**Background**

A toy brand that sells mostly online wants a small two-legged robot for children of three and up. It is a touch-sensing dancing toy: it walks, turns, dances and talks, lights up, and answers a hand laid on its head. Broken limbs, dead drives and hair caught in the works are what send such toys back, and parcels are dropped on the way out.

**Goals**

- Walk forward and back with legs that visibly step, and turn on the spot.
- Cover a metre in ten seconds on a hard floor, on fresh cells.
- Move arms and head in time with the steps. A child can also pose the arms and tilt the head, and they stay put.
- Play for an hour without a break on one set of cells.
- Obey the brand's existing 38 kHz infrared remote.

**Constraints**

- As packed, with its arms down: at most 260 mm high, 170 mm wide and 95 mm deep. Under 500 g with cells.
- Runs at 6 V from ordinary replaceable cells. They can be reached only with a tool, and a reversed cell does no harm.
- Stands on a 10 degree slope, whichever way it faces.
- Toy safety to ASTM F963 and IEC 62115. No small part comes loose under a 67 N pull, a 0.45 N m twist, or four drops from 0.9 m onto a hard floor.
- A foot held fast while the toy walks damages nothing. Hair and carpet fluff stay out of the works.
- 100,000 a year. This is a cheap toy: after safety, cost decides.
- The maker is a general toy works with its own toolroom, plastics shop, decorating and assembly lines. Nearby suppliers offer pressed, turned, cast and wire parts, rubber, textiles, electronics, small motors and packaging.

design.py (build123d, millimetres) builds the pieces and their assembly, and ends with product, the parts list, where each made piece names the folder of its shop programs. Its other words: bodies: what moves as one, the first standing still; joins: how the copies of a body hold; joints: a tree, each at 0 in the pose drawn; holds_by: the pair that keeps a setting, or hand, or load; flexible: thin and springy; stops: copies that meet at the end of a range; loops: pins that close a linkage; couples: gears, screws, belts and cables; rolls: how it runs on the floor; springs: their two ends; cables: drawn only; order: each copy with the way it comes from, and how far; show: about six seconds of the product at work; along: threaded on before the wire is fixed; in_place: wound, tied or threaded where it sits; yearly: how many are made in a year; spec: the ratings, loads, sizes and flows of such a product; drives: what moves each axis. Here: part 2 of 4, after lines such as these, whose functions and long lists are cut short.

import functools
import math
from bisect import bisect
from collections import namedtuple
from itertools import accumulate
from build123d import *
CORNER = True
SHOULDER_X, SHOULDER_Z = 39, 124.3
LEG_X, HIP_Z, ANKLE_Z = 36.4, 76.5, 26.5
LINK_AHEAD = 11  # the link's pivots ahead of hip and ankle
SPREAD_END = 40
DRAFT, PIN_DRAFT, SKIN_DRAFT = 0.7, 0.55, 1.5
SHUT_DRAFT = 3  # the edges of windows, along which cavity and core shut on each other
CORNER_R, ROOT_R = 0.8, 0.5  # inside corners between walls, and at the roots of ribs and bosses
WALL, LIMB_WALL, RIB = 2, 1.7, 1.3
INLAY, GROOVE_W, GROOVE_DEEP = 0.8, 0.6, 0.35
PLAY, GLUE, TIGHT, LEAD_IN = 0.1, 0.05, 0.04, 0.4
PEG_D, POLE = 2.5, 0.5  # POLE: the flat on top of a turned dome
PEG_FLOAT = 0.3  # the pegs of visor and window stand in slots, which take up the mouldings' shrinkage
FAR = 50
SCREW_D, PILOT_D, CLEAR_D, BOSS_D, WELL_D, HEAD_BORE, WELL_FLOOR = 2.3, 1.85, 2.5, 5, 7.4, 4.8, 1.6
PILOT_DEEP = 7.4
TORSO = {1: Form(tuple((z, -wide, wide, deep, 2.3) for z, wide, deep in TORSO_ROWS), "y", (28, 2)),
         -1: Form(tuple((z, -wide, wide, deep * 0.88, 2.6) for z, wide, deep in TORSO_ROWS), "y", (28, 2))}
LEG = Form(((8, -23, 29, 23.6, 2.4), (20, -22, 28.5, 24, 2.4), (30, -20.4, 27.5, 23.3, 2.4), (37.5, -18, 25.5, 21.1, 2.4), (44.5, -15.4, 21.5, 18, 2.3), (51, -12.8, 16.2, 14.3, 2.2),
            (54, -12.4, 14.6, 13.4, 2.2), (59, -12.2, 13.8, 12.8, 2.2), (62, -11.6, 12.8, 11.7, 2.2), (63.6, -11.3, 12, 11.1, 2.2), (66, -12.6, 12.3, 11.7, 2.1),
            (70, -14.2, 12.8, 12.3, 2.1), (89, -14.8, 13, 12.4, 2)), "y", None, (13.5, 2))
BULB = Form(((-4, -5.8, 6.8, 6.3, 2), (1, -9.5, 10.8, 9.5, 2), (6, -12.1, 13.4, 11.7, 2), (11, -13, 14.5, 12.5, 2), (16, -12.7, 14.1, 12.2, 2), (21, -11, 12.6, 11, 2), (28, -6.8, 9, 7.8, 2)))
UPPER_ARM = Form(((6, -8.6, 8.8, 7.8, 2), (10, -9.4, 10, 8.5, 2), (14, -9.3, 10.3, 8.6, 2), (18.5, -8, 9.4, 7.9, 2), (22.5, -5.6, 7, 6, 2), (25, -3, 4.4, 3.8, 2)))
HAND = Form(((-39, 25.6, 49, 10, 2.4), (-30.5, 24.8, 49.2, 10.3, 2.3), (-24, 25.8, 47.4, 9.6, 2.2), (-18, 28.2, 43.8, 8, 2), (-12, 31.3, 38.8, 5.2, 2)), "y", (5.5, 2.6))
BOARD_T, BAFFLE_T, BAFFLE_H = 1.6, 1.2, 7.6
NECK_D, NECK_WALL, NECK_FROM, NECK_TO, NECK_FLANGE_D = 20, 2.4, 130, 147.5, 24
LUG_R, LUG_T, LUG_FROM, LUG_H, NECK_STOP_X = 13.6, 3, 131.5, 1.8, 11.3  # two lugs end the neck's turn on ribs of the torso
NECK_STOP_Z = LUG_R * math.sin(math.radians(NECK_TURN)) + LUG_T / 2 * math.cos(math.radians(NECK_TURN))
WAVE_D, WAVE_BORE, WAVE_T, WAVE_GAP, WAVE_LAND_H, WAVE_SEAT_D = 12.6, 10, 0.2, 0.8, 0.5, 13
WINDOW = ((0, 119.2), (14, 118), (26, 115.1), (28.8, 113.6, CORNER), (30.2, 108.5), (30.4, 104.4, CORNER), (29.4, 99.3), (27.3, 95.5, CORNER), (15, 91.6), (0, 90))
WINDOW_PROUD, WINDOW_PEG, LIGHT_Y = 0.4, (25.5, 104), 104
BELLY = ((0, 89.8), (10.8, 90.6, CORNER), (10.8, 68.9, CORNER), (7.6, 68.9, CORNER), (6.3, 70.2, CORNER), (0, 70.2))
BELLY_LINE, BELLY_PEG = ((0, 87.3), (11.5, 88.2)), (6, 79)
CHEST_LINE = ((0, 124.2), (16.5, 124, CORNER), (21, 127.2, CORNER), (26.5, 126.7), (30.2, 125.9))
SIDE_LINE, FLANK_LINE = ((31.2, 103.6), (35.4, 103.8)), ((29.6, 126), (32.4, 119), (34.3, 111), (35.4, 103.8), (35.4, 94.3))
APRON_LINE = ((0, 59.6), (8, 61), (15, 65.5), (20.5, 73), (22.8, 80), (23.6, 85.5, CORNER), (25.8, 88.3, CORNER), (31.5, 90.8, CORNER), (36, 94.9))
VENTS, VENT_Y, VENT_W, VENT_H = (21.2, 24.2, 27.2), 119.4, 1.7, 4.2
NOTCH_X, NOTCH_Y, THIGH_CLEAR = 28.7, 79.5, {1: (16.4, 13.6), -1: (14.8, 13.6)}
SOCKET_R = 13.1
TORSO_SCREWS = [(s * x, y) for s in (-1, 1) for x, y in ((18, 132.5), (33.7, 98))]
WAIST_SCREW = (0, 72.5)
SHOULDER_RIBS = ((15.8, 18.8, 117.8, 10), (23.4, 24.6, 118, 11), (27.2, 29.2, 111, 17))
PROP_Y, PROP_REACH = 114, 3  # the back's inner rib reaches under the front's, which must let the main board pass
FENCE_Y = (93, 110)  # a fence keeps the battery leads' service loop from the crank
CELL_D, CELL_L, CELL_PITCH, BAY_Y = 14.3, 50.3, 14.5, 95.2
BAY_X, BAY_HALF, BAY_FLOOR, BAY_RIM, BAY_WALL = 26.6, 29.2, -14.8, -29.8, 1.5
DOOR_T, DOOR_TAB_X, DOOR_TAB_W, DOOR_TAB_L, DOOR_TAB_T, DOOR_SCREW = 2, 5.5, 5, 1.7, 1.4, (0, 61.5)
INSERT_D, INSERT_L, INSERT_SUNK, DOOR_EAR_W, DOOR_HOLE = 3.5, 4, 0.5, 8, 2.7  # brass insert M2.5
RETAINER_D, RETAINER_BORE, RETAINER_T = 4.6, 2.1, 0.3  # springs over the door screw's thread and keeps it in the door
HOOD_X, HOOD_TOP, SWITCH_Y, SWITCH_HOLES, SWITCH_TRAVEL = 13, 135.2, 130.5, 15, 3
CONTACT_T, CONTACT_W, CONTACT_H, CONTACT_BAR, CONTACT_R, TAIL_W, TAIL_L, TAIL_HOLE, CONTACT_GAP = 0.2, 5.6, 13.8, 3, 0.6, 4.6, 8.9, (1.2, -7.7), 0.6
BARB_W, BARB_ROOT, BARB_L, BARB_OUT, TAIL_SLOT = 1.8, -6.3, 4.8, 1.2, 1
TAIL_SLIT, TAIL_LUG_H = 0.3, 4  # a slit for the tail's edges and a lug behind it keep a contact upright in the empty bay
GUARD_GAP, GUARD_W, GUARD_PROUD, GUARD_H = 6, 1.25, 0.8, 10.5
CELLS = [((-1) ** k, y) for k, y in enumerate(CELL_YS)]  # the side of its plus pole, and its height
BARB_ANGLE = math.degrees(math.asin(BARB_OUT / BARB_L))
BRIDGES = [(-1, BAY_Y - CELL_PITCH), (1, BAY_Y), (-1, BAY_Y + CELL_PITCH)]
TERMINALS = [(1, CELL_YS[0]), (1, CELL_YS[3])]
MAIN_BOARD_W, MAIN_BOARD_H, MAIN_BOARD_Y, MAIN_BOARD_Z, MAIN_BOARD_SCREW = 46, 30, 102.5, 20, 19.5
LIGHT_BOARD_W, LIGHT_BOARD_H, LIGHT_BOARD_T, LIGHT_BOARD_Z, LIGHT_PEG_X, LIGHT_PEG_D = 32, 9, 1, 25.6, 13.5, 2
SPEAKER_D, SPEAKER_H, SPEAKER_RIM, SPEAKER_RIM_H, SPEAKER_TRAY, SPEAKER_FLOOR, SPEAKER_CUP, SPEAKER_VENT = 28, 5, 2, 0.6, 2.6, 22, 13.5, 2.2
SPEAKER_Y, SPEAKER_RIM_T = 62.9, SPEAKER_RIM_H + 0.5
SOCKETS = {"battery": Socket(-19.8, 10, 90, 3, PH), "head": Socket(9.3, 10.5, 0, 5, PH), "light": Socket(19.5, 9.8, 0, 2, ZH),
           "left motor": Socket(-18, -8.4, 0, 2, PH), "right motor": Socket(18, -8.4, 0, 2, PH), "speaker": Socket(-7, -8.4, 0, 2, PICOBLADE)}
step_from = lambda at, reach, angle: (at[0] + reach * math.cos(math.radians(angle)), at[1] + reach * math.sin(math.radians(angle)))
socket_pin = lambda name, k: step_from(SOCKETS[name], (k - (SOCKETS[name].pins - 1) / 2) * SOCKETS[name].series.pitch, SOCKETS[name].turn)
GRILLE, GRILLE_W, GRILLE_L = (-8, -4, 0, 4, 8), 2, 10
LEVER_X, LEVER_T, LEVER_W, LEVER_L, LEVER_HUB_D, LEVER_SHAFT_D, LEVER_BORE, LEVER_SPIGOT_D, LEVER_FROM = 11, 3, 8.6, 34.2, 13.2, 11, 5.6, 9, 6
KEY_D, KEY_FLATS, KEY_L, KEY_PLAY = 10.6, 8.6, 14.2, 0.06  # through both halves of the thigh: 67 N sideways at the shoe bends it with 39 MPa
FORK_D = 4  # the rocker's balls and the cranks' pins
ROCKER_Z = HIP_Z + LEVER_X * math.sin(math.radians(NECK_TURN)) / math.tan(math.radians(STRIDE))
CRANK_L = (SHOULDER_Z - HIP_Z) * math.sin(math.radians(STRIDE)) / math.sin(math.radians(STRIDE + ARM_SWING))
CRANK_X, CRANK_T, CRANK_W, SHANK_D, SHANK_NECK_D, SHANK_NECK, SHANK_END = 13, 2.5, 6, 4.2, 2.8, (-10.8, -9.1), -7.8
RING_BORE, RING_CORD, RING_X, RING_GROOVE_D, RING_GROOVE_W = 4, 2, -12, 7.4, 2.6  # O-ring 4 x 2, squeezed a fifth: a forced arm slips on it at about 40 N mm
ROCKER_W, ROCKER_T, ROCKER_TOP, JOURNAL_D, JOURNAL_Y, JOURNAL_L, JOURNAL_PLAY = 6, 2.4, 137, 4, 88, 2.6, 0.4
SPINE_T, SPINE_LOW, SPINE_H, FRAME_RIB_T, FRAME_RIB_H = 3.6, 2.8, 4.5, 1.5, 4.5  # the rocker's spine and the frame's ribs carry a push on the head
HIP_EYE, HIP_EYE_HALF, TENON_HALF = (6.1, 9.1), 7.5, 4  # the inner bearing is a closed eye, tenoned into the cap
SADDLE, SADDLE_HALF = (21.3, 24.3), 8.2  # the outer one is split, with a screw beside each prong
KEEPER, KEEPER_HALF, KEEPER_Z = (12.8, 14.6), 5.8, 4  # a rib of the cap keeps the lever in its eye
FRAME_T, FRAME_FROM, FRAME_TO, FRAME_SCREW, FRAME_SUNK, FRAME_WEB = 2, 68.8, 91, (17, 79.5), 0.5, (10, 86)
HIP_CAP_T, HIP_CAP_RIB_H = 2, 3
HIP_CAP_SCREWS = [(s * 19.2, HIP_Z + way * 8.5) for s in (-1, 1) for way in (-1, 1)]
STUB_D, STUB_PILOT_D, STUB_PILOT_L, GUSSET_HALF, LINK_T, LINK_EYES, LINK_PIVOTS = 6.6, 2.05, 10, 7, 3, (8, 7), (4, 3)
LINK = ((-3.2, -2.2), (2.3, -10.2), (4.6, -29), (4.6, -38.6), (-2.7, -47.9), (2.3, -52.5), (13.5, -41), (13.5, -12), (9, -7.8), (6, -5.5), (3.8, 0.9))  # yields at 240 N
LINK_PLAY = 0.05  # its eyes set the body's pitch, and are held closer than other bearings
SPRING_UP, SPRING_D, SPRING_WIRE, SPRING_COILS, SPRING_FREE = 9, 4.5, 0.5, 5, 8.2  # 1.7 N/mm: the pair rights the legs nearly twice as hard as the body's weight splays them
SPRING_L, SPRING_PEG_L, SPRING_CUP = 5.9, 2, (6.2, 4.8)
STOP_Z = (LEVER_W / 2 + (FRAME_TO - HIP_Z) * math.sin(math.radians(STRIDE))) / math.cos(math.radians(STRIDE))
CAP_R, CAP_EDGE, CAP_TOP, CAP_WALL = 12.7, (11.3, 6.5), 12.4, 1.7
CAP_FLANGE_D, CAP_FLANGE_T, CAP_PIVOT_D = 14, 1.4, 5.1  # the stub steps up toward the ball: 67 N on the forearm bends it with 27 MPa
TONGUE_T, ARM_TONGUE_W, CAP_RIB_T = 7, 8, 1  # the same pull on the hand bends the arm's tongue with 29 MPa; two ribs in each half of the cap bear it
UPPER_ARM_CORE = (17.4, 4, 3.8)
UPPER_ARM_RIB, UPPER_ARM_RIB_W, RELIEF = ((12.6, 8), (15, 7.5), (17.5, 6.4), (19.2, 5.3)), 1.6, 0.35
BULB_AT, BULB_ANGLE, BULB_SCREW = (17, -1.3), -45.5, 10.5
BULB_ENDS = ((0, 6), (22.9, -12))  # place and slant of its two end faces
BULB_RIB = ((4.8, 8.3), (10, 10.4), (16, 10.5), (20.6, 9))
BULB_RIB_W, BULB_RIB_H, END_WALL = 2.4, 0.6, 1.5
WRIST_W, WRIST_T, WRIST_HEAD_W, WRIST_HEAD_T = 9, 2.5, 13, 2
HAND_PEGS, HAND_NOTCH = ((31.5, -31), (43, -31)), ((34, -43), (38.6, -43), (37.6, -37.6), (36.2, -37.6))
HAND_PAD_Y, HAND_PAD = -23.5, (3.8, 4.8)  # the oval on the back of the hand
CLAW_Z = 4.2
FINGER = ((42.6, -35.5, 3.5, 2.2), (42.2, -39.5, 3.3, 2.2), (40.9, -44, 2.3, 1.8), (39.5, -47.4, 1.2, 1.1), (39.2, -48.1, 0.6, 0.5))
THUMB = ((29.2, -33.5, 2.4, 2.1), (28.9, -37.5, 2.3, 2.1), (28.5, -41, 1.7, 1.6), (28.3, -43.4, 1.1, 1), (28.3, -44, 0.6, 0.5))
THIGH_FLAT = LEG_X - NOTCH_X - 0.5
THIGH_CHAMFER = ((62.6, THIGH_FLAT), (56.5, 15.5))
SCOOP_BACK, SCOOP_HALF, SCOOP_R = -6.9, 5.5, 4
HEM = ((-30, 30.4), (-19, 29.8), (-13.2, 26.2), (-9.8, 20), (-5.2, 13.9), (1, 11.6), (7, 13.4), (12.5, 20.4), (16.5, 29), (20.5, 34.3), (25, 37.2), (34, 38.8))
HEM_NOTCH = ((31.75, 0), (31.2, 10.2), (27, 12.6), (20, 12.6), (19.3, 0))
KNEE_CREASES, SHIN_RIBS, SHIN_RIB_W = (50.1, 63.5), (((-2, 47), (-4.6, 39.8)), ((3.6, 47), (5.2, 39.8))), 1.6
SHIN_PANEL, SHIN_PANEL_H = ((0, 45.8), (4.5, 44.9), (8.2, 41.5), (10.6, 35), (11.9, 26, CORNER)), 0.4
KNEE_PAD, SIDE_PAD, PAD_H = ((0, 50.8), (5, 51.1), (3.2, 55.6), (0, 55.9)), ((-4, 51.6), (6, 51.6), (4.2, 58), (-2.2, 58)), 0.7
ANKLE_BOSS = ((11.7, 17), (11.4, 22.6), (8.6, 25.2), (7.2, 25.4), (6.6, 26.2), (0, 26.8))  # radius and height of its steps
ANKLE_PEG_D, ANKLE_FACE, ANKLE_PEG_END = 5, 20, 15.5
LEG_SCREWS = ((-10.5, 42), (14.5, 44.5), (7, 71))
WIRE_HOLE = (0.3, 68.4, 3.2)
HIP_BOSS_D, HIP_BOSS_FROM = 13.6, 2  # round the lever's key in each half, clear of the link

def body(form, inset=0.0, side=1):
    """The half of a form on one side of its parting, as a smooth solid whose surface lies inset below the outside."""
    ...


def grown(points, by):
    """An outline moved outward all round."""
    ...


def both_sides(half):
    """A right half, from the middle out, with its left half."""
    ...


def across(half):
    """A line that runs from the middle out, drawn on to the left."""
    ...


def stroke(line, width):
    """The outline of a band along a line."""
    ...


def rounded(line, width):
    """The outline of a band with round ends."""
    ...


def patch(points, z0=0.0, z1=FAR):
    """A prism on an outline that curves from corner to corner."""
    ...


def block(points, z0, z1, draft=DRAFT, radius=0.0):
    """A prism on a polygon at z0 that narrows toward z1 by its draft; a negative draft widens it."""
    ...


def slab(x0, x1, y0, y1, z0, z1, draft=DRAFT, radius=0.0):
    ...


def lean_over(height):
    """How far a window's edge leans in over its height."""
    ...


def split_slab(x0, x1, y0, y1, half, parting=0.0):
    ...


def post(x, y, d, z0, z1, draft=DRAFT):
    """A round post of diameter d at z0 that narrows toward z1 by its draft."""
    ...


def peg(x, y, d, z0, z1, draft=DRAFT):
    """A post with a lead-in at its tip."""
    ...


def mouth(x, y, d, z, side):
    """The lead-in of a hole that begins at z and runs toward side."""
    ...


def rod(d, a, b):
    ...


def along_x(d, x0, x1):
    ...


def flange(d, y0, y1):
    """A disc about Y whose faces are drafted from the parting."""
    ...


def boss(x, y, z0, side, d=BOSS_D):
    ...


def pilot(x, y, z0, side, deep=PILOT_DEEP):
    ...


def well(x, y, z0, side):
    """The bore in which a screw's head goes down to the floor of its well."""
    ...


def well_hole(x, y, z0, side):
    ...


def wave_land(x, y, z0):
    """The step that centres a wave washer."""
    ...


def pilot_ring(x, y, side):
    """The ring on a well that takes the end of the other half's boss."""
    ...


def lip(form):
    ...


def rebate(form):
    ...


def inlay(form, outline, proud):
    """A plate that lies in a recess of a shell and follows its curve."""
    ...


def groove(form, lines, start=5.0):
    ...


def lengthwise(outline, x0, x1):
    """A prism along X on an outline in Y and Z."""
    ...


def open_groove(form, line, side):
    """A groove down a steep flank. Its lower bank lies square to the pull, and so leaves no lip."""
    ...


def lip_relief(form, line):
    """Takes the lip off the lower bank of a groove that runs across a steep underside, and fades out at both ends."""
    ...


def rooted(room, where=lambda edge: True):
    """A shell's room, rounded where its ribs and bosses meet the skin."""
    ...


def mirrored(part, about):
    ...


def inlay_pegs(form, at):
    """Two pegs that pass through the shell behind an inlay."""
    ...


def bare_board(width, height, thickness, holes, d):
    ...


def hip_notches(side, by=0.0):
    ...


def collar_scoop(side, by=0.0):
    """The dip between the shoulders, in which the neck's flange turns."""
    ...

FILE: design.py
def torso_openings(side, by=0.0):
    """What is open at the seam: neck, shoulder sockets, room for the thighs, the way for hip shafts and leads, and at the back the speaker's grille."""
    cuts = [rod(NECK_D + 3 * PLAY, (0, NECK_FROM, 0), (0, 140, 0))]
    for s in (-1, 1):
        cuts.append(Solid.make_sphere(SOCKET_R, Plane((s * SHOULDER_X, SHOULDER_Z, 0), x_dir=(s, 0, 0), z_dir=(0, 0, 1))))
        oval = Face(Wire([Edge.make_ellipse(*THIGH_CLEAR[side], Plane((s * (NOTCH_X - by), HIP_Z, 0), x_dir=(0, 0, -side), z_dir=(s, 0, 0)))]))
        cuts.append(Solid.extrude(oval, (s * 20, 0, 0)) & slab(s * 20, s * 44, NOTCH_Y - 1, 100, 0, side * 20, SHUT_DRAFT))
        slots = [(WIRE_HOLE[1] - 1.1, LEVER_SHAFT_D / 2 + 0.6), (HIP_Z - GUSSET_HALF + 0.5, LINK_AHEAD + STUB_D / 2 + 0.3)][:2 if side > 0 else 1]
        cuts += [slab(s * (NOTCH_X - 3.2 - lean_over(deep)), s * (NOTCH_X + 1.2), low, NOTCH_Y + 4, 0, side * deep, SHUT_DRAFT) for low, deep in slots]
    if side < 0:
        half = (GRILLE_W + lean_over(GRILLE_L)) / 2
        cuts += [slab(x - half, x + half, 50, SPEAKER_Y - RIB + PLAY, 0, -GRILLE_L, SHUT_DRAFT) for x in GRILLE]
    return cuts


def torso_ribs(side):
    """The shoulders' bearings, the neck's stops, and the two shelves between which the speaker's rim is trapped."""
    ribs = [slab(s * x0, s * x1, low, 140, 0, side * 35, -DRAFT) for s in (-1, 1) for x0, x1, low, _ in SHOULDER_RIBS]
    ribs += [slab(s * NECK_STOP_X, s * (NECK_STOP_X + (2 if side > 0 else 3.7)), LUG_FROM, 140, side * NECK_STOP_Z, side * 35, -DRAFT) for s in (-1, 1)]
    shelves = slab(-16, 16, SPEAKER_Y - RIB - 0.1, SPEAKER_Y + SPEAKER_RIM_T + RIB + 0.1, 0, side * 30, -DRAFT)
    seat = rod(SPEAKER_D + 0.3, (0, 50, 0), (0, 70, 0)) & slab(-20, 20, SPEAKER_Y - 0.2, SPEAKER_Y + SPEAKER_RIM_T + 0.2, 0, side * 16)
    return [*ribs, shelves.cut(seat, rod(SPEAKER_D - 2 * SPEAKER_RIM + 0.4, (0, 50, 0), (0, 70, 0)))]


def shoulder_steps():
    """The shoulder's stub, from its inner end to the ball: diameter, from x and to x."""
    (start, _, _, inner_d), (keeper_from, keeper_to, _, neck_d), (outer_from, _, _, outer_d) = SHOULDER_RIBS
    flange_to, ball = keeper_from - 2 * PLAY, SHOULDER_X - CAP_R + 4
    return [(inner_d, start, flange_to - 0.3), (CAP_FLANGE_D, flange_to - CAP_FLANGE_T, flange_to), (neck_d, flange_to - 1, outer_from - 1),
            (CAP_FLANGE_D, keeper_to + 2 * PLAY, outer_from + 1), (outer_d, outer_from - 2 * PLAY - LEAD_IN, ball)]


def shoulder_bearings():
    return [rod(d + 2 * PLAY, (s * (x0 - 1), SHOULDER_Z, 0), (s * (x1 + 1), SHOULDER_Z, 0)) for s in (-1, 1) for x0, x1, _, d in SHOULDER_RIBS]


def seam_band(band, by):
    """The stretches of the seam that carry a lip: the flanks, and the belly on both sides of the grille."""
    zones = [(s * a, s * b, c, d) for s in (-1, 1) for a, b, c, d in ((30, 45, 102.5, 109.5), (11, 24.5, 50, 66))]
    return [piece for zone in zones for piece in (band & block(grown([(zone[0], zone[2]), (zone[1], zone[2]), (zone[1], zone[3]), (zone[0], zone[3])], by), -3, 3, 0)).solids()]


FRAME_SCREWS = [(s * FRAME_SCREW[0], FRAME_SCREW[1]) for s in (-1, 1)]
TORSO_WELLS = [*((x, y, 0) for x, y in TORSO_SCREWS), (*WAIST_SCREW, -STOP_Z - HIP_CAP_T)]
MAIN_BOARD_SCREWS = [(s * MAIN_BOARD_SCREW, MAIN_BOARD_Y) for s in (-1, 1)]


def make_torso_front():
    form, frame_z, light_z = TORSO[1], LINK_AHEAD + FRAME_T / 2 - FRAME_SUNK, LIGHT_BOARD_Z + LIGHT_BOARD_T
    (screw_x, screw_y), (web_x, web_y) = FRAME_SCREW, FRAME_WEB
    webs = [slab(s * x0, s * x1, y0, y1, frame_z + FRAME_SUNK, 35, -DRAFT) for s in (-1, 1)  # brace the hip frame's bosses, and back its plate
            for x0, x1, y0, y1 in ((screw_x - RIB / 2, screw_x + RIB / 2, SPEAKER_Y - 4, web_y), (web_x, screw_x, screw_y - RIB / 2, screw_y + RIB / 2))]
    bosses = [boss(x, y, z, 1) for places, z in ((TORSO_SCREWS, 0), (FRAME_SCREWS, frame_z), (MAIN_BOARD_SCREWS, MAIN_BOARD_Z)) for x, y in places]
    pegs = [peg for s in (-1, 1) for peg in (boss(s * LIGHT_PEG_X, LIGHT_Y, light_z, 1, 3.6), post(s * LIGHT_PEG_X, LIGHT_Y, LIGHT_PEG_D - PLAY, light_z + 1, LIGHT_BOARD_Z - 1, 0))]
    seats = patch(grown(both_sides(WINDOW), PLAY), 5).fuse(patch(grown(both_sides(BELLY), 2 * PLAY), 5))
    with BuildPart() as torso:
        add(body(form).cut(*hip_notches(1), collar_scoop(1)))
        add(body(form, WALL).cut(*hip_notches(1, 1.6), collar_scoop(1, WALL), *bosses, *webs, *pegs, *torso_ribs(1)), mode=Mode.SUBTRACT)
        add(seam_band(lip(form), 0))
        add(torso_openings(1) + shoulder_bearings(), mode=Mode.SUBTRACT)
        add(seats - body(form, INLAY), mode=Mode.SUBTRACT)
        add(groove(form, [across(CHEST_LINE), across(APRON_LINE), *([(s * x, y) for x, y in SIDE_LINE] for s in (-1, 1))]), mode=Mode.SUBTRACT)
        add([*(open_groove(form, FLANK_LINE, s) for s in (-1, 1)), lip_relief(form, across(APRON_LINE[:3]))], mode=Mode.SUBTRACT)  # steep grooves are open below
        add([slab(x - VENT_W / 2, x + VENT_W / 2, VENT_Y - VENT_H / 2, VENT_Y + VENT_H / 2, 5, 35, 0, 0.7) - body(form, 0.6) for x in VENTS], mode=Mode.SUBTRACT)
        with BuildSketch(Plane.XY.offset(MAIN_BOARD_Z)):  # the chest light's opening, and holes for the inlays' pegs
            with Locations((0, LIGHT_Y)):
                RectangleRounded(20, 14, 4)
            with Locations(WINDOW_PEG, (-WINDOW_PEG[0], WINDOW_PEG[1])):
                SlotCenterToCenter(2 * PEG_FLOAT, PEG_D + 2 * GLUE)
            with Locations(BELLY_PEG, (-BELLY_PEG[0], BELLY_PEG[1])):
                Circle(PEG_D / 2 + GLUE)
        extrude(amount=20, mode=Mode.SUBTRACT)
        add([pilot(x, y, 0, 1, 11) for x, y in TORSO_SCREWS] + [pilot(x, y, frame_z, 1, 13) for x, y in FRAME_SCREWS]
            + [pilot(x, y, MAIN_BOARD_Z, 1, 7) for x, y in MAIN_BOARD_SCREWS], mode=Mode.SUBTRACT)
    return torso.part


def door_notches():
    top = BAY_Y + BAY_HALF
    return [slab(s * (DOOR_TAB_X - DOOR_TAB_W / 2 - 0.2), s * (DOOR_TAB_X + DOOR_TAB_W / 2 + 0.2), top - 1, top + BAY_WALL + 0.2, BAY_RIM + DOOR_TAB_T + 2 * PLAY, BAY_RIM - 5, 0) for s in (-1, 1)]


def hump_hollows(by=0.0):
    """The room under the battery bay, and in the switch's hood."""
    low, top = BAY_Y - BAY_HALF, BAY_Y + BAY_HALF
    return [slab(0.4 - BAY_X - by, BAY_X - 0.4 + by, low + 0.5 - by, top - 0.1 + by, 0, BAY_FLOOR),
            slab(RIB - HOOD_X - by, HOOD_X - RIB + by, top + BAY_WALL + 0.1 - by, HOOD_TOP - RIB - 0.2 + by, BAY_RIM - PLAY - by, -6, -DRAFT)]


def bay_room():
    """The battery bay, round in its corners but for the seats of the contacts."""
    square = slab(-BAY_X, BAY_X, BAY_Y - BAY_HALF, BAY_Y + BAY_HALF, BAY_FLOOR, BAY_RIM - 5, -DRAFT)
    seat = (GUARD_GAP + GUARD_W) / 2
    seats = [slab(0, s * FAR, y - half, y + half, 0, BAY_RIM, 0) & square for places, half in ((BRIDGES, CELL_PITCH / 2 + seat), (TERMINALS, seat)) for s, y in places]
    guards = [slab(s * (BAY_X - CONTACT_T - GUARD_PROUD), s * (BAY_X + 0.6), y + way * GUARD_GAP / 2, y + way * (GUARD_GAP / 2 + GUARD_W), BAY_FLOOR, BAY_FLOOR - GUARD_H) for s, y in CELLS for way in (-1, 1)]
    with BuildPart() as bay:
        add(square)
        fillet(bay.edges().filter_by_position(Axis.Z, BAY_RIM, 0), CORNER_R)
        add(seats)
        add(guards, mode=Mode.SUBTRACT)
    return bay.part


def make_torso_rear():
    form, low, top, wide, roof = TORSO[-1], BAY_Y - BAY_HALF - BAY_WALL, BAY_Y + BAY_HALF + BAY_WALL, BAY_X + BAY_WALL, BAY_RIM - DOOR_T
    under = BAY_FLOOR + BAY_WALL
    hump = [slab(-wide, wide, low, top, BAY_RIM, 0, -DRAFT, 2), slab(-HOOD_X, HOOD_X, top + 0.1, HOOD_TOP, roof, -8, 0.0).fuse(slab(-HOOD_X, HOOD_X, top - 1, HOOD_TOP, BAY_RIM, -8, -DRAFT)),
            post(*DOOR_SCREW, 2 * INSERT_D, BAY_RIM, -7.5, -DRAFT), slab(-2.4, 2.4, DOOR_SCREW[1], low + 1, BAY_RIM + 0.2, -12, -DRAFT)]
    tub = slab(0.3 - wide, wide - 0.3, low + 0.3, top - 0.3, under, BAY_RIM - 1, -DRAFT)
    wells = [boss(x, y, z, -1, WELL_D) for x, y, z in TORSO_WELLS]
    rib_from, rib_to, rib_y, _ = SHOULDER_RIBS[0]
    in_hood = lambda edge: abs(edge.center().X) < HOOD_X and edge.center().Y > top - PLAY
    with BuildPart() as torso:
        add(body(form, 0, -1).cut(*hip_notches(-1), collar_scoop(-1)))
        add(hump)
        room = (body(form, WALL, -1) - collar_scoop(-1, WALL)).fuse(*hump_hollows()).cut(tub, *hip_notches(-1, 1.6), *wells, *torso_ribs(-1))
        room = room.fillet(ROOT_R, room.edges().filter_by(GeomType.LINE).filter_by(in_hood).filter_by_position(Axis.Z, roof, -20))
        add(rooted(room, lambda edge: edge.length > 18 and not in_hood(edge)), mode=Mode.SUBTRACT)
        for s in (-1, 1):
            add([slab(s * rib_from, s * rib_to, PROP_Y, rib_y + 0.5, 0, under - 0.5, -DRAFT), slab(s * rib_from, s * rib_to, PROP_Y, rib_y - PLAY, 0, PROP_REACH, 5)])
        add(slab(rib_to - RIB, rib_to, *FENCE_Y, PROP_REACH, under - 0.5, -DRAFT))
        floor = torso.faces().filter_by(Plane.XY).filter_by_position(Axis.Z, under - GLUE, under + GLUE)
        fillet(floor.edges().filter_by(lambda edge: edge.length > 7 and abs(edge.center().X) < wide - 0.5 and edge.center().Y < top - 1), ROOT_R)
        add(seam_band(rebate(TORSO[1]), 0.3), mode=Mode.SUBTRACT)
        add(torso_openings(-1) + shoulder_bearings(), mode=Mode.SUBTRACT)
        add([bay_room(), *door_notches()], mode=Mode.SUBTRACT)
        add([post(*DOOR_SCREW, RETAINER_D + 3 * PLAY, BAY_RIM - 1, BAY_RIM + INSERT_SUNK, 0), post(*DOOR_SCREW, INSERT_D, BAY_RIM, BAY_RIM + INSERT_SUNK + INSERT_L + 1, 0),
             post(*DOOR_SCREW, INSERT_D - 0.5, BAY_RIM, BAY_RIM + 11, PIN_DRAFT)], mode=Mode.SUBTRACT)
        add([cut(x, y, z, -1) for x, y, z in TORSO_WELLS for cut in (well, well_hole)], mode=Mode.SUBTRACT)
        add([slab(s * (BAY_X + PLAY / 2), s * (wide - 0.3), y - TAIL_W / 2, y + TAIL_W / 2, under, under + TAIL_LUG_H) for s, y in BRIDGES + TERMINALS])
        with BuildSketch(Plane.XY.offset(under + 0.2)):  # slits for the contacts' tails, wider where the barb passes
            for gap, length in ((TAIL_SLIT, TAIL_W + 2 * PLAY), (TAIL_SLOT, BARB_W + 4 * PLAY)):
                with Locations(*[(s * (BAY_X - gap / 2), y) for s, y in BRIDGES + TERMINALS]):
                    Rectangle(gap, length)
        extrude(amount=-BAY_WALL - 0.2, mode=Mode.SUBTRACT)
        mouths = torso.edges().filter_by(Axis.Y).filter_by_position(Axis.Z, BAY_FLOOR - GLUE, BAY_FLOOR + GLUE)
        chamfer(mouths.filter_by(lambda edge: math.isclose(abs(edge.center().X), BAY_X - TAIL_SLIT)), LEAD_IN)
        with BuildSketch(Plane.XY.offset(roof)):  # the switch's lever and screws
            with Locations((0, SWITCH_Y)):
                Rectangle(SWITCH_TRAVEL + 3.6, 3.4)
                with GridLocations(SWITCH_HOLES, 0, 2, 1):
                    Circle(1.1)
        extrude(amount=DOOR_T, mode=Mode.SUBTRACT)
    return torso.part


def make_chest_window():
    with BuildPart() as window:
        add(inlay(TORSO[1], both_sides(WINDOW), WINDOW_PROUD))
        add(inlay_pegs(TORSO[1], WINDOW_PEG))
    return window.part


def make_belly_plate():
    with BuildPart() as plate:
        add(inlay(TORSO[1], both_sides(BELLY), WINDOW_PROUD + 0.2))
        add(inlay_pegs(TORSO[1], BELLY_PEG))
        add(patch(stroke(across(BELLY_LINE), 1), 5) - body(TORSO[1], -0.2), mode=Mode.SUBTRACT)
    return plate.part


def make_battery_door():
    """Drawn from its inner face, about the middle of the bay."""
    half, ear = BAY_HALF + BAY_WALL, DOOR_SCREW[1] - BAY_Y
    with BuildPart() as door:
        with BuildSketch():
            RectangleRounded(2 * (BAY_X + BAY_WALL), 2 * half, 2)
            with Locations((0, ear + 2)):
                SlotCenterToCenter(4, DOOR_EAR_W, rotation=90)
            Polygon(*both_sides([(DOOR_EAR_W / 3, ear - DOOR_EAR_W / 3), (1.6 * DOOR_EAR_W, 0.5 - half)]), align=None)
            with Locations((0, ear)):
                Circle(DOOR_HOLE / 2, mode=Mode.SUBTRACT)
        extrude(amount=-DOOR_T)
        with BuildSketch():  # tabs that hook under the switch's hood
            with Locations(*[(s * DOOR_TAB_X, half + DOOR_TAB_L - 2.1) for s in (-1, 1)]):
                Rectangle(DOOR_TAB_W, 4.2)
        extrude(amount=DOOR_TAB_T)
        with BuildSketch():  # ribs that guide it in the bay
            with Locations(*[(s * (BAY_X - 0.55), 0) for s in (-1, 1)]):
                Rectangle(1.1, 2 * BAY_HALF - 10)
        extrude(amount=0.8)
        with BuildSketch(Plane.XY.offset(-DOOR_T)):  # finger grip
            with Locations((0, 10 - half)), GridLocations(0, 2.4, 1, 3):
                SlotOverall(14, 1.2)
        extrude(amount=-0.4)
    return door.part


def contact_outline(poles):
    """The right half of a strip with a plate for each pole, from the solder tail's end to the top."""
    tail, edge, bar = TAIL_W / 2, poles[-1] + CONTACT_W / 2, CONTACT_H - CONTACT_BAR
    fork = [(tail, bar), (edge - CONTACT_W, bar), (edge - CONTACT_W, 0)] if poles[-1] else [(tail, 0)]
    return [(tail, -TAIL_L, CORNER), *fork, (edge, 0), (edge, CONTACT_H, CORNER)]


def contact(poles):
    """Flat plates and a barbed tail. Y rises from the bay's floor, Z points at the cells."""
    tip = step_from((BARB_ROOT, CONTACT_T), BARB_L, BARB_ANGLE)
    with BuildPart() as strip:
        with BuildSketch() as blank:
            Polygon(*[p[:2] for p in both_sides(contact_outline(poles))], align=None)
            rows = blank.vertices().group_by(Axis.Y)
            fillet(rows[0] + rows[-1], CONTACT_R)
            with Locations((0, TAIL_HOLE[1])):
                Circle(TAIL_HOLE[0] / 2, mode=Mode.SUBTRACT)
            with Locations((0, BARB_ROOT + (BARB_L + CONTACT_GAP) / 2)):
                Rectangle(BARB_W + 2 * CONTACT_GAP, BARB_L + CONTACT_GAP, mode=Mode.SUBTRACT)
        extrude(amount=CONTACT_T)
        with BuildSketch(Plane.YZ):
            Polygon((BARB_ROOT, CONTACT_T), (BARB_ROOT, 0), step_from(tip, CONTACT_T, BARB_ANGLE - 90), tip, align=None)
        extrude(amount=BARB_W / 2, both=True)
    return strip.part

def make_bridge_contact():
    return contact((-CELL_PITCH / 2, CELL_PITCH / 2))


def make_end_contact():
    return contact((0,))


MAIN_BOARD_HOLES = [(x, 0) for x, _ in MAIN_BOARD_SCREWS]
LIGHT_BOARD_HOLES = [(-LIGHT_PEG_X, 0), (LIGHT_PEG_X, 0)]


def make_main_board():
    with BuildPart() as board:
        add(bare_board(MAIN_BOARD_W, MAIN_BOARD_H, BOARD_T, MAIN_BOARD_HOLES, CLEAR_D))
        for name, (*_, pins, series) in SOCKETS.items():
            with Locations(*[socket_pin(name, k) for k in range(pins)]):
                Hole(series.hole / 2)
    return board.part


def make_light_board():
    return bare_board(LIGHT_BOARD_W, LIGHT_BOARD_H, LIGHT_BOARD_T, LIGHT_BOARD_HOLES, LIGHT_PEG_D)


# Linkage

STUB_END = LEG_X - LINK_T / 2 - 0.15


def lever_d(x):
    """The hip lever's shaft, which tapers with its draft."""
    return LEVER_SHAFT_D - 2 * (x - LEVER_X - LEVER_T / 2) * math.tan(math.radians(PIN_DRAFT))


def on_hip(s, d, x0, x1):
    return rod(d, (s * x0, HIP_Z, 0), (s * x1, HIP_Z, 0))


def linkage_bed(root):
    """Half bearings for the hip levers' shafts and the rocker, standing on a plate at root."""
    saddles = [slab(s * SADDLE[0], s * SADDLE[1], HIP_Z - SADDLE_HALF, HIP_Z + SADDLE_HALF, 0, root, -DRAFT) - on_hip(s, lever_d(SADDLE[0]) + 2 * PLAY, 0, LEG_X) for s in (-1, 1)]
    return [*saddles, slab(-5, 5, JOURNAL_Y - JOURNAL_L / 2 + JOURNAL_PLAY, JOURNAL_Y + JOURNAL_L / 2 - JOURNAL_PLAY, 0, root, -DRAFT) - rod(JOURNAL_D + 2 * PLAY, (0, 80, 0), (0, 95, 0))]


def hip_plate():
    """The outline of frame and cap, with an ear at each lower screw."""
    with BuildSketch() as plate:
        with Locations((0, (FRAME_FROM + FRAME_TO) / 2)):
            Rectangle(2 * SADDLE[1], FRAME_TO - FRAME_FROM)
        fillet(plate.vertices().group_by(Axis.Y)[-1], 3)
        with Locations(*HIP_CAP_SCREWS):
            Circle(BOSS_D / 2 + 0.3)
    return plate.sketch


def eye_bore(s, to=HIP_EYE[1] + 1):
    return on_hip(s, LEVER_SPIGOT_D + 2 * PLAY, HIP_EYE[0] - 1, to)


def stub_pilot(s):
    return post(0, 0, STUB_PILOT_D, 0.5, -STUB_PILOT_L, PIN_DRAFT).moved(Pos(s * STUB_END, HIP_Z, LINK_AHEAD) * Rot(0, s * 90, 0))


def boss_corings():
    """The long bosses for the cap are hollow from the front."""
    return [post(x, y, BOSS_D / 2, PILOT_DEEP + WALL - STOP_Z, LINK_AHEAD + FRAME_T, -DRAFT) for x, y in HIP_CAP_SCREWS]


def make_hip_frame():
    back, front, wide, tip = LINK_AHEAD - FRAME_T / 2, LINK_AHEAD + FRAME_T / 2, SADDLE[1] - 3, NOTCH_X - 0.3
    with BuildPart() as frame:
        with BuildSketch(Plane.XY.offset(back)):
            add(hip_plate())
            with Locations((0, HIP_Z)):  # gussets at the stubs' roots
                Polygon(*both_sides([(SADDLE[1], -SADDLE_HALF - 0.3), (SADDLE[1] + 0.3, -SADDLE_HALF - 0.3), (SADDLE[1] + 0.8, -GUSSET_HALF), (tip, -STUB_D / 2 - 0.2),
                                     (tip, STUB_D / 2 + 0.2), (SADDLE[1] + 0.8, GUSSET_HALF), (SADDLE[1] + 0.3, SADDLE_HALF + 0.3), (SADDLE[1], SADDLE_HALF + 0.3)]), align=None)
            with Locations(*FRAME_SCREWS):
                Circle(CLEAR_D / 2, mode=Mode.SUBTRACT)
        extrude(amount=FRAME_T)
        add(linkage_bed(back + 0.3))
        for s in (-1, 1):
            add(slab(s * HIP_EYE[0], s * HIP_EYE[1], HIP_Z - HIP_EYE_HALF, HIP_Z + HIP_EYE_HALF, -STOP_Z, back + 0.3, -DRAFT) - eye_bore(s))
            add([slab(s * HIP_EYE[0], s * HIP_EYE[1], HIP_Z - TENON_HALF, HIP_Z + TENON_HALF, -STOP_Z - z0, -STOP_Z - z1, draft) for z0, z1, draft in ((0, 1.4, 0), (1.4, 2.2, 30))])
            add(slab(s * (LEVER_X - 1.2), s * (LEVER_X + 1.2), FRAME_TO - 2, FRAME_TO - 0.1, STOP_Z, back + 0.3, -DRAFT))  # the lever's stop
            add(rod(STUB_D, (s * (SADDLE[0] + 0.4), HIP_Z, LINK_AHEAD), (s * STUB_END, HIP_Z, LINK_AHEAD)))
        add(slab(-wide, wide, JOURNAL_Y - FRAME_RIB_T / 2, JOURNAL_Y + FRAME_RIB_T / 2, LINK_AHEAD, front + FRAME_RIB_H))
        add(slab(-wide, wide, JOURNAL_Y + FRAME_RIB_T / 2, FRAME_TO - 0.5, back + 0.3, STOP_Z + 0.4))
        add([post(x, y, BOSS_D, -STOP_Z, back + 0.3, -DRAFT) for x, y in HIP_CAP_SCREWS])
        add([*(pilot(x, y, -STOP_Z, 1) for x, y in HIP_CAP_SCREWS), *boss_corings(), stub_pilot(-1), stub_pilot(1)], mode=Mode.SUBTRACT)
        add([post(x, y, BOSS_D + 1.5 * PLAY, front - FRAME_SUNK, front + 1, -20) for x, y in FRAME_SCREWS], mode=Mode.SUBTRACT)  # seats on the torso's bosses
    return frame.part


SPRING_AT, SPRING_FLOOR = [(s * LEVER_X, HIP_Z + SPRING_UP) for s in (-1, 1)], -LEVER_W / 2 - SPRING_L


def hip_cups():
    """Seats that widen to catch the centring springs."""
    mouth_d, floor_d = SPRING_CUP
    return [post(x, y, floor_d, SPRING_FLOOR, PLAY - STOP_Z, -math.degrees(math.atan2((mouth_d - floor_d) / 2, -STOP_Z - SPRING_FLOOR))) for x, y in SPRING_AT]


def make_hip_cap():
    """Closes the hip frame on levers, rocker and springs, before the torso is shut. Its upper edge is the levers' rear stop."""
    face, back = -STOP_Z, -STOP_Z - HIP_CAP_T
    with BuildPart() as cap:
        with BuildSketch(Plane.XY.offset(back)):
            add(hip_plate())
            with Locations((0, HIP_Z)):
                Rectangle(2 * SADDLE[1] + 0.4, 2 * SADDLE_HALF + 0.4)
                with GridLocations(sum(HIP_EYE), 0, 2, 1):
                    Rectangle(HIP_EYE[1] - HIP_EYE[0] + 2 * PLAY, 2 * TENON_HALF + PLAY, mode=Mode.SUBTRACT)
            with Locations(*HIP_CAP_SCREWS):
                Circle(CLEAR_D / 2, mode=Mode.SUBTRACT)
        extrude(amount=HIP_CAP_T)
        add([*linkage_bed(face - 0.3), post(*WAIST_SCREW, BOSS_D, 0, face - 0.3, -DRAFT)])
        add([slab(s * KEEPER[0], s * KEEPER[1], HIP_Z - KEEPER_HALF, HIP_Z + KEEPER_HALF, -KEEPER_Z, z, draft) - on_hip(s, LEVER_SHAFT_D + 4 * PLAY, 0, LEG_X)
             for s in (-1, 1) for z, draft in ((face - 0.3, -DRAFT), (2 * LEAD_IN - KEEPER_Z, 30))])
        add([slab(3 - SADDLE[1], SADDLE[1] - 3, FRAME_TO - FRAME_RIB_T - 0.8, FRAME_TO - 0.8, back + 0.3, back - HIP_CAP_RIB_H), *(post(x, y, SPRING_CUP[1] + 2 * RIB + 0.6, back + 0.3, SPRING_FLOOR - RIB) for x, y in SPRING_AT)])
        add([post(x, y, BOSS_D + 2 * PLAY, face, 1, -2) for x, y in HIP_CAP_SCREWS], mode=Mode.SUBTRACT)  # its saddles pass the frame's bosses
        add([*hip_cups(), pilot(*WAIST_SCREW, back, 1, 10)], mode=Mode.SUBTRACT)
    return cap.part


KEY_FROM, KEY_SEAT = LEG_X - THIGH_FLAT, LEG_X + HIP_BOSS_FROM


def hip_key(z0, z1, by=0.0):
    """The lever's end, with two flats."""
    return post(0, 0, KEY_D + 2 * by, z0, z1) & slab(-KEY_FLATS / 2 - by, KEY_FLATS / 2 + by, -KEY_D, KEY_D, z0, z1)


def make_hip_lever():
    """Drawn about the hip axis, from the robot's middle plane. Its screw goes down its bore, into a boss of the thigh's outer half."""
    key_to, reach = KEY_FROM + KEY_L, LEVER_W / 2 + SPRING_PEG_L
    with BuildPart() as lever:
        with BuildSketch(Plane.XY.offset(LEVER_X)):
            Circle(LEVER_HUB_D / 2)
            with Locations((0, LEVER_L / 2 - 1)):
                RectangleRounded(LEVER_W, LEVER_L + 2, 3)
            slot_from, slot_to = ROCKER_Z - HIP_Z - FORK_D / 2 - 1, LEVER_L - 2.2
            with Locations((0, (slot_from + slot_to) / 2)):
                SlotOverall(slot_to - slot_from, FORK_D + 2 * PLAY, rotation=90, mode=Mode.SUBTRACT)
        extrude(amount=LEVER_T / 2, both=True)
        add(rod(LEVER_T - 0.2, (-reach, SPRING_UP, LEVER_X), (reach, SPRING_UP, LEVER_X)))  # spring pegs
        add([peg(0, 0, LEVER_SPIGOT_D, LEVER_X - LEVER_T / 2, LEVER_FROM, PIN_DRAFT), post(0, 0, LEVER_SHAFT_D, LEVER_X + LEVER_T / 2, KEY_FROM, PIN_DRAFT), hip_key(KEY_FROM, key_to)])
        chamfer(lever.faces().sort_by(Axis.Z)[-1].edges(), LEAD_IN)
        add([post(0, 0, LEVER_BORE, LEVER_FROM, KEY_SEAT - WELL_FLOOR, PIN_DRAFT), well_hole(0, 0, KEY_SEAT, -1), boss(0, 0, KEY_SEAT, 1, BOSS_D + 2 * PLAY), mouth(0, 0, BOSS_D + 2 * PLAY, key_to, -1)], mode=Mode.SUBTRACT)
    return lever.part


def make_rocker():
    low, high, half = JOURNAL_Y - JOURNAL_L / 2, JOURNAL_Y + JOURNAL_L / 2, ROCKER_W / 2
    ridge = [(high + 1.2, SPINE_LOW), (NECK_FROM - 3, SPINE_H), (ROCKER_TOP - 0.6, SPINE_H), (ROCKER_TOP, SPINE_H - 0.4)]
    spine = Solid.extrude(Face(Wire.make_polygon([(-half, y, s * z) for s in (1, -1) for y, z in ridge[::s]])), (ROCKER_W, 0, 0))
    with BuildPart() as rocker:
        with BuildSketch():
            Polygon(*both_sides([(half, high + 1), (half, ROCKER_Z - 4.5), (LEVER_X - 3.6, ROCKER_Z - 1.5), (LEVER_X, ROCKER_Z - 1.5), (LEVER_X, ROCKER_Z + 1.5),
                                 (LEVER_X - 3.6, ROCKER_Z + 1.5), (half, ROCKER_Z + 4.5), (half, ROCKER_TOP - 0.6), (half - 0.4, ROCKER_TOP)]), align=None)
        extrude(amount=ROCKER_T / 2, both=True)
        add(spine & split_slab(-SPINE_T / 2, SPINE_T / 2, high + 1.2, ROCKER_TOP, SPINE_H + 1))
        add([rod(JOURNAL_D, (0, low - 1, 0), (0, high + 1.2, 0)), flange(7, low - 1.5, low), flange(7, high, high + 1.5)])
        with Locations((-LEVER_X, ROCKER_Z), (LEVER_X, ROCKER_Z)):
            Sphere(FORK_D / 2)
    return rocker.part


def make_leg_link():
    """Drawn about its upper pivot; it bows back past the knee and the shin's screw."""
    with BuildPart() as link:
        with BuildSketch() as outline:
            Polygon(*LINK, align=None)
            fillet(outline.vertices().filter_by_position(Axis.Y, ANKLE_Z - HIP_Z + 5, -5), 4)
            for y, eye, pivot in zip((0, ANKLE_Z - HIP_Z), LINK_EYES, LINK_PIVOTS):
                with Locations((0, y)):
                    Circle(eye / 2)
                    Circle(pivot / 2 + LINK_PLAY, mode=Mode.SUBTRACT)
        extrude(amount=LINK_T / 2, both=True)
    return link.part


# Arms

BULB_PLACE = Location(BULB_AT, BULB_ANGLE)
BULB_FACES = [Location((at, 0), slant) for at, slant in BULB_ENDS]
WRIST_PLACE = BULB_PLACE * BULB_FACES[1]
CAP_SEAT = {1: TONGUE_T / 2, -1: -TONGUE_T / 2 - WAVE_GAP}
CAP_STUB_END = SHOULDER_RIBS[0][0]


def past(place, start, way, side):
    """All that lies beyond a drafted face across the X axis of a place."""
    return slab(start, start + way * 30, -30, 30, 0, side * 20, -DRAFT).moved(place)


def cap_dome(inset, side):
    (r, z), top = CAP_EDGE, CAP_TOP - inset
    with BuildPart() as dome:
        with BuildSketch(Plane.XZ):
            with BuildLine():
                if inset:
                    ThreePointArc((CAP_R - inset, 0), step_from((0, 0), CAP_R - inset - 0.3, side * 45), (POLE, side * top))
                else:
                    ThreePointArc((CAP_R, 0), (CAP_R - 0.45, side * z / 2), (r, side * z))
                    Line((r, side * z), (r - 0.7, side * (z + 0.2)))
                    ThreePointArc((r - 0.7, side * (z + 0.2)), (r / 2, side * (top - 1.35)), (POLE, side * top))
                Polyline((POLE, side * top), (0, side * top), (0, 0), (CAP_R - inset, 0))
            make_face()
        revolve(axis=Axis.Z)
    return dome.part.solid()


def cap_slot(side):
    """The slot whose ends stop the arm."""
    edge = lambda x: x * math.tan(math.radians(SPREAD_END / 2)) + ARM_TONGUE_W / 2 / math.cos(math.radians(SPREAD_END / 2))
    return block([(7, -edge(7)), (15, -edge(15)), (15, edge(15)), (7, edge(7))], 0, side * (TONGUE_T / 2 + 2 * PLAY), 0)


def cap_collar(d, y0, y1):
    """A step of the stub, with a lead-in at both rims."""
    half = [(0, y0 - 1), (d / 2 - LEAD_IN - 1, y0 - 1), (d / 2, y0 + LEAD_IN), (d / 2, y1 - LEAD_IN), (d / 2 - LEAD_IN - 1, y1 + 1), (0, y1 + 1)]
    return Solid.revolve(Face(Wire.make_polygon(half)), 360, Axis.Y) & split_slab(-d, d, y0, y1, d / 2 + 1)


def cap_half(side):
    to_x, seat = Rot(0, 0, -90), CAP_SEAT[side]
    stub = [cap_collar(d, x0 - SHOULDER_X, x1 - SHOULDER_X).moved(to_x) & slab(-30, 0, -9, 9, 0, side * 9, 0) for d, x0, x1 in shoulder_steps()]
    wave_seat = boss(0, 0, seat, side, WAVE_SEAT_D) - post(0, 0, WAVE_BORE + 2 * PLAY, 0, side * CAP_R)
    hub = slab(-CAP_R, SHANK_NECK[1] - 2 * PLAY, -CAP_R, CAP_R, 0, side * CAP_R, -DRAFT)  # closes into the neck of the crank's shank
    ribs = [slab(0 if side > 0 else WAVE_SEAT_D / 2 - 0.5, CAP_R, -CAP_RIB_T / 2, CAP_RIB_T / 2, seat + side * 3 * PLAY, side * CAP_R, -DRAFT).moved(Rot(0, 0, way * SPREAD_END / 2)) for way in (-1, 1)]
    with BuildPart() as cap:
        add(cap_dome(0, side))
        add(stub)
        add(cap_dome(CAP_WALL, side).cut(boss(0, 0, seat, side, WELL_D), hub, *ribs, *([wave_seat] if side < 0 else [])), mode=Mode.SUBTRACT)
        add(cap_slot(side), mode=Mode.SUBTRACT)
        add([along_x(SHANK_D + 2 * PLAY, CAP_STUB_END - SHOULDER_X - 1, RING_X), along_x(SHANK_NECK_D + 2 * PLAY, RING_X, SHANK_END),
             flange(RING_GROOVE_D, RING_X - RING_GROOVE_W / 2, RING_X + RING_GROOVE_W / 2).moved(to_x)], mode=Mode.SUBTRACT)
        if side > 0:  # the other half seats on the pivot, and leaves a wave washer to press on the arm's eye
            add(peg(0, 0, CAP_PIVOT_D, seat, CAP_SEAT[-1], 0))
            add(pilot(0, 0, CAP_SEAT[-1], 1, 11), mode=Mode.SUBTRACT)
        else:
            add([well(0, 0, seat, -1), well_hole(0, 0, seat, -1)], mode=Mode.SUBTRACT)
    return cap.part


def make_shoulder_cap_front():
    return cap_half(1)


def make_shoulder_cap_rear():
    return cap_half(-1)


def make_shoulder_crank():
    x = CRANK_X - SHOULDER_X
    with BuildPart() as crank:
        with BuildSketch(Plane.YZ.offset(x)):
            with Locations((-CRANK_L / 2, 0)):
                SlotCenterToCenter(CRANK_L, CRANK_W)
        extrude(amount=CRANK_T)
        add([along_x(SHANK_D, x + CRANK_T, SHANK_NECK[0] - PLAY), along_x(SHANK_NECK_D, SHANK_NECK[0] - PLAY, SHANK_NECK[1]), along_x(SHANK_D, SHANK_NECK[1], SHANK_END)])
        with BuildSketch(Plane.YZ.offset(x)):
            with Locations((-CRANK_L, 0)):
                Circle(FORK_D / 2)
        extrude(amount=LEVER_X - LEVER_T / 2 - CRANK_X)
        ends = crank.edges().group_by(Axis.X)
        chamfer(ends[0] + ends[-1], 0.3)
    return crank.part


def upper_arm_core():
    return post(*UPPER_ARM_CORE, 5.5, -12, -DRAFT)


@functools.cache
def make_left_upper_arm():
    with BuildPart() as arm:
        for side in (1, -1):
            add(body(UPPER_ARM, 0, side).cut(post(0, 0, 2 * CAP_R + 0.6, 0, side * 12, -DRAFT), past(BULB_PLACE * BULB_FACES[0], -GLUE, 1, side)))
        add(patch(rounded(UPPER_ARM_RIB, UPPER_ARM_RIB_W), 2, 12) & body(UPPER_ARM, -RELIEF))
        with BuildSketch():
            Circle(WAVE_SEAT_D / 2)
            Rectangle(CAP_R + 3, ARM_TONGUE_W, align=(Align.MIN, Align.CENTER))
            with Locations(BULB_PLACE * Location(((BULB_SCREW - 1.5) / 2, 0))):
                Rectangle(BULB_SCREW + 1.5, ARM_TONGUE_W)
            with Locations(BULB_PLACE * Location((BULB_SCREW, 0))):
                Circle(BOSS_D / 2 + 1.8)
                Circle(BOSS_D / 2 + PLAY, mode=Mode.SUBTRACT)
        extrude(amount=TONGUE_T / 2, both=True)
        add(wave_land(0, 0, -TONGUE_T / 2))
        with Locations((0, 0, TONGUE_T / 2)):
            Hole(CAP_PIVOT_D / 2 + PLAY)
        add(upper_arm_core(), mode=Mode.SUBTRACT)  # cored from behind
    return arm.part


def make_right_upper_arm():
    return mirrored(make_left_upper_arm(), Plane.YZ)


BULB_JOINT = -TONGUE_T / 2 - GLUE


def bulb_openings(side):
    return [slab(-3, 3.5, -ARM_TONGUE_W / 2 - GLUE, ARM_TONGUE_W / 2 + GLUE, 0, side * (TONGUE_T / 2 + GLUE), 0),
            slab(-END_WALL - 1, 1, -WRIST_W / 2 - GLUE, WRIST_W / 2 + GLUE, 0, side * (WRIST_T + GLUE), 0).moved(BULB_FACES[1])]


@functools.cache
def bulb_half(side):
    ends = lambda by: [past(BULB_FACES[0], by, -1, side), past(BULB_FACES[1], -by, 1, side)]
    with BuildPart() as bulb:
        add(body(BULB, 0, side))
        add(patch(rounded(BULB_RIB, BULB_RIB_W), side * 2, side * 20) & body(BULB, -BULB_RIB_H, side))
        add(ends(0), mode=Mode.SUBTRACT)
        add(body(BULB, LIMB_WALL, side).cut(*ends(END_WALL), boss(BULB_SCREW, 0, BULB_JOINT, side, BOSS_D if side > 0 else WELL_D)), mode=Mode.SUBTRACT)
        add(bulb_openings(side), mode=Mode.SUBTRACT)
        if side > 0:
            add(post(BULB_SCREW, 0, BOSS_D, BULB_JOINT, 1, -DRAFT))
            add(pilot(BULB_SCREW, 0, BULB_JOINT, 1, 12), mode=Mode.SUBTRACT)
        else:
            add([well(BULB_SCREW, 0, BULB_JOINT, -1), well_hole(BULB_SCREW, 0, BULB_JOINT, -1)], mode=Mode.SUBTRACT)
    return bulb.part


def make_left_bulb_front():
    return bulb_half(1)


def make_left_bulb_rear():
    return bulb_half(-1)


def make_right_bulb_front():
    return mirrored(bulb_half(1), Plane.YZ)


def make_right_bulb_rear():
    return mirrored(bulb_half(-1), Plane.YZ)


def claws(side):
    """Each half carries a finger, the front one the thumb too: its sections, and where its knuckle ends."""
    return [(FINGER, -39.3), (THUMB, -38.3)][:2 if side > 0 else 1]


@functools.cache
def hand_half(side):
    oval = Face(Wire([Edge.make_ellipse(*HAND_PAD[::-1], Plane((HAND_PEGS[1][0] - 3, HAND_PAD_Y, 0), x_dir=(0, 0, -side), z_dir=(1, 0, 0)))]))
    with BuildPart() as hand:
        add(body(HAND, 0, side).cut(past(WRIST_PLACE, GLUE, -1, side), block(HAND_NOTCH, 0, side * 12, -DRAFT)))
        add(Solid.extrude(oval, (20, 0, 0)) & body(HAND, -RELIEF, side))
        for sections, knuckle in claws(side):
            add(Solid.make_loft([Wire([Edge.make_ellipse(a, b, Plane((x, y, side * CLAW_Z), x_dir=(1, 0, 0), z_dir=(0, 1, 0)))]) for x, y, a, b in sections]))
            x, _, a, _ = sections[1]
            add(slab(x - a - 0.3, x + a + 0.3, knuckle, knuckle + 5, 0, side * (CLAW_Z + 0.3)))
        add(body(HAND, LIMB_WALL, side).cut(past(WRIST_PLACE, END_WALL, -1, side), block(grown(HAND_NOTCH, 1.3), 0, side * 12, -DRAFT),
                                            *(boss(x, y, 0, side, BOSS_D - 0.2) for x, y in HAND_PEGS)), mode=Mode.SUBTRACT)
        with BuildSketch():  # the wrist, whose head is trapped in the bulb
            with Locations(WRIST_PLACE * Location((-END_WALL / 2, 0))):
                Rectangle(END_WALL + 2, WRIST_W)
            with Locations(WRIST_PLACE * Location((-END_WALL - PLAY - WRIST_HEAD_T / 2, 0))):
                Rectangle(WRIST_HEAD_T, WRIST_HEAD_W)
        extrude(amount=side * WRIST_T)
        if side > 0:
            add([peg(x, y, PEG_D - PLAY, 0, -3, 0) for x, y in HAND_PEGS])
        else:
            add([post(x, y, PEG_D, 0, -6.5, 0) for x, y in HAND_PEGS], mode=Mode.SUBTRACT)
    return hand.part


def make_left_hand_front():
    return hand_half(1)


def make_left_hand_rear():
    return hand_half(-1)


def make_right_hand_front():
    return mirrored(hand_half(1), Plane.YZ)


def make_right_hand_rear():
    return mirrored(hand_half(-1), Plane.YZ)


# Legs and shoes, about their seam. Both halves are drawn toward +Z, and mirrored for the other side.

def thigh_flat(by=0.0):
    """The thigh's inner side, cut flat against the torso."""
    (y0, z0), (y1, z1) = THIGH_CHAMFER
    return lengthwise(grown([(100, z0), (y0, z0), (y1, z1), (y1, 30), (100, 30)], by), -30, 30)


def hip_scoop(by=0.0):
    """The recess for the hip stub and its screw."""
    return slab(-26 - by, SCOOP_BACK + by, HIP_Z - SCOOP_HALF - by, HIP_Z + SCOOP_HALF + by, 0, 20, -DRAFT, SCOOP_R + by)


def leg_openings():
    """The hem over the shoe, its notch in front, and the slot in which the link's eye works."""
    curve = Edge.make_spline([(x, y, 0) for x, y in HEM])
    edge = Wire([curve, *Wire.make_polygon([curve @ 1, (HEM[-1][0], 0, 0), (HEM[0][0], 0, 0), curve @ 0], close=False).edges()])
    return [Solid.extrude(Face(edge), (0, -1, 30)), lengthwise(HEM_NOTCH, -30, -12),
            slab(-26, SCOOP_BACK + 2.4, HIP_Z - SCOOP_HALF - 2.6, HIP_Z + SCOOP_HALF + 0.7, 0, LINK_T / 2 + 2 * PLAY, 0)]


def ankle_pocket():
    with BuildPart() as pocket:
        add(post(0, ANKLE_Z, 16.6, 12, ANKLE_BOSS[2][1] - 1.6))
        fillet(pocket.edges().sort_by(Axis.Z)[-1], CORNER_R)
    return pocket.part.solid()


def hip_socket(side):
    """The lever's key comes in at the thigh's flat: from above in the inner half, from below in the outer."""
    return hip_key(side * THIGH_FLAT, side * (THIGH_FLAT - 2 * KEY_L), KEY_PLAY).moved(Pos(0, HIP_Z))


@functools.cache
def leg_half(inner):
    forward = Rot(0, -90, 0)
    with BuildPart() as ankle:
        with BuildSketch(Plane.XZ.shift_origin((0, 0, 0)).offset(-ANKLE_Z)):
            Polygon((0, ANKLE_BOSS[0][1]), *ANKLE_BOSS, align=None)
        revolve(axis=Axis((0, ANKLE_Z, 0), (0, 0, 1)))
    inside = [hip_scoop(1.4), boss(0, ANKLE_Z, ANKLE_FACE, 1, ANKLE_PEG_D + 3), *(boss(x, y, 0, 1, WELL_D if inner else BOSS_D) for x, y in LEG_SCREWS)]
    hip_boss = boss(0, HIP_Z, HIP_BOSS_FROM, 1, HIP_BOSS_D)
    inside += [thigh_flat(LIMB_WALL), hip_boss] if inner else [hip_boss - hip_socket(-1), boss(0, HIP_Z, HIP_BOSS_FROM, 1)]
    with BuildPart() as leg:
        add(body(LEG))
        add(groove(LEG, [((-20, y), (20, y)) for y in KNEE_CREASES], -1), mode=Mode.SUBTRACT)
        if not inner:
            add([patch(rounded(line, SHIN_RIB_W), 8, 30) & body(LEG, -RELIEF) for line in SHIN_RIBS])
        add(patch(both_sides(SHIN_PANEL), 8, 30).moved(forward) & body(LEG, -SHIN_PANEL_H))
        add([block(both_sides(KNEE_PAD), 8, 20, 0).moved(forward) & body(LEG, -PAD_H), block(SIDE_PAD, 8, 20, 0) & body(LEG, -PAD_H), ankle.part])
        add([hip_scoop(), thigh_flat()] if inner else hip_scoop(), mode=Mode.SUBTRACT)
        add(body(LEG, LIMB_WALL).fuse(ankle_pocket()).cut(*inside), mode=Mode.SUBTRACT)
        add(leg_openings(), mode=Mode.SUBTRACT)
        add(peg(0, ANKLE_Z, ANKLE_PEG_D, ANKLE_FACE, ANKLE_PEG_END))
        add(post(0, ANKLE_Z, PEG_D, ANKLE_PEG_END - 1, ANKLE_FACE + 4), mode=Mode.SUBTRACT)
        if inner:
            add([pilot_ring(x, y, 1) & body(LEG, LIMB_WALL + 0.2, -1) for x, y in LEG_SCREWS[:2]])
            add([cut(x, y, 0, 1) for x, y in LEG_SCREWS for cut in (well, well_hole)], mode=Mode.SUBTRACT)
            add([hip_socket(1), post(*WIRE_HOLE, 0, THIGH_FLAT + 1, 0)], mode=Mode.SUBTRACT)
            skin = leg.faces().filter_by(GeomType.BSPLINE).sort_by_distance((0, KNEE_CREASES[0], 0))[0]
            fillet(skin.edges().filter_by(lambda edge: edge.length > 20 and edge.center().Z > PLAY and edge.center().Y > HEM[-1][1]), CORNER_R)  # round the wells and the thigh's flat
        else:
            add([pilot(0, HIP_Z, HIP_BOSS_FROM, 1), *(pilot(x, y, 0, 1, deep) for (x, y), deep in zip(LEG_SCREWS, (11, 9, PILOT_DEEP)))], mode=Mode.SUBTRACT)
    return leg.part


def make_left_leg_outer():
    return leg_half(False)


def make_left_leg_inner():
    return mirrored(leg_half(True), Plane.XY)


def make_right_leg_outer():
    return mirrored(leg_half(False), Plane.XY)


def make_right_leg_inner():
    return leg_half(True)
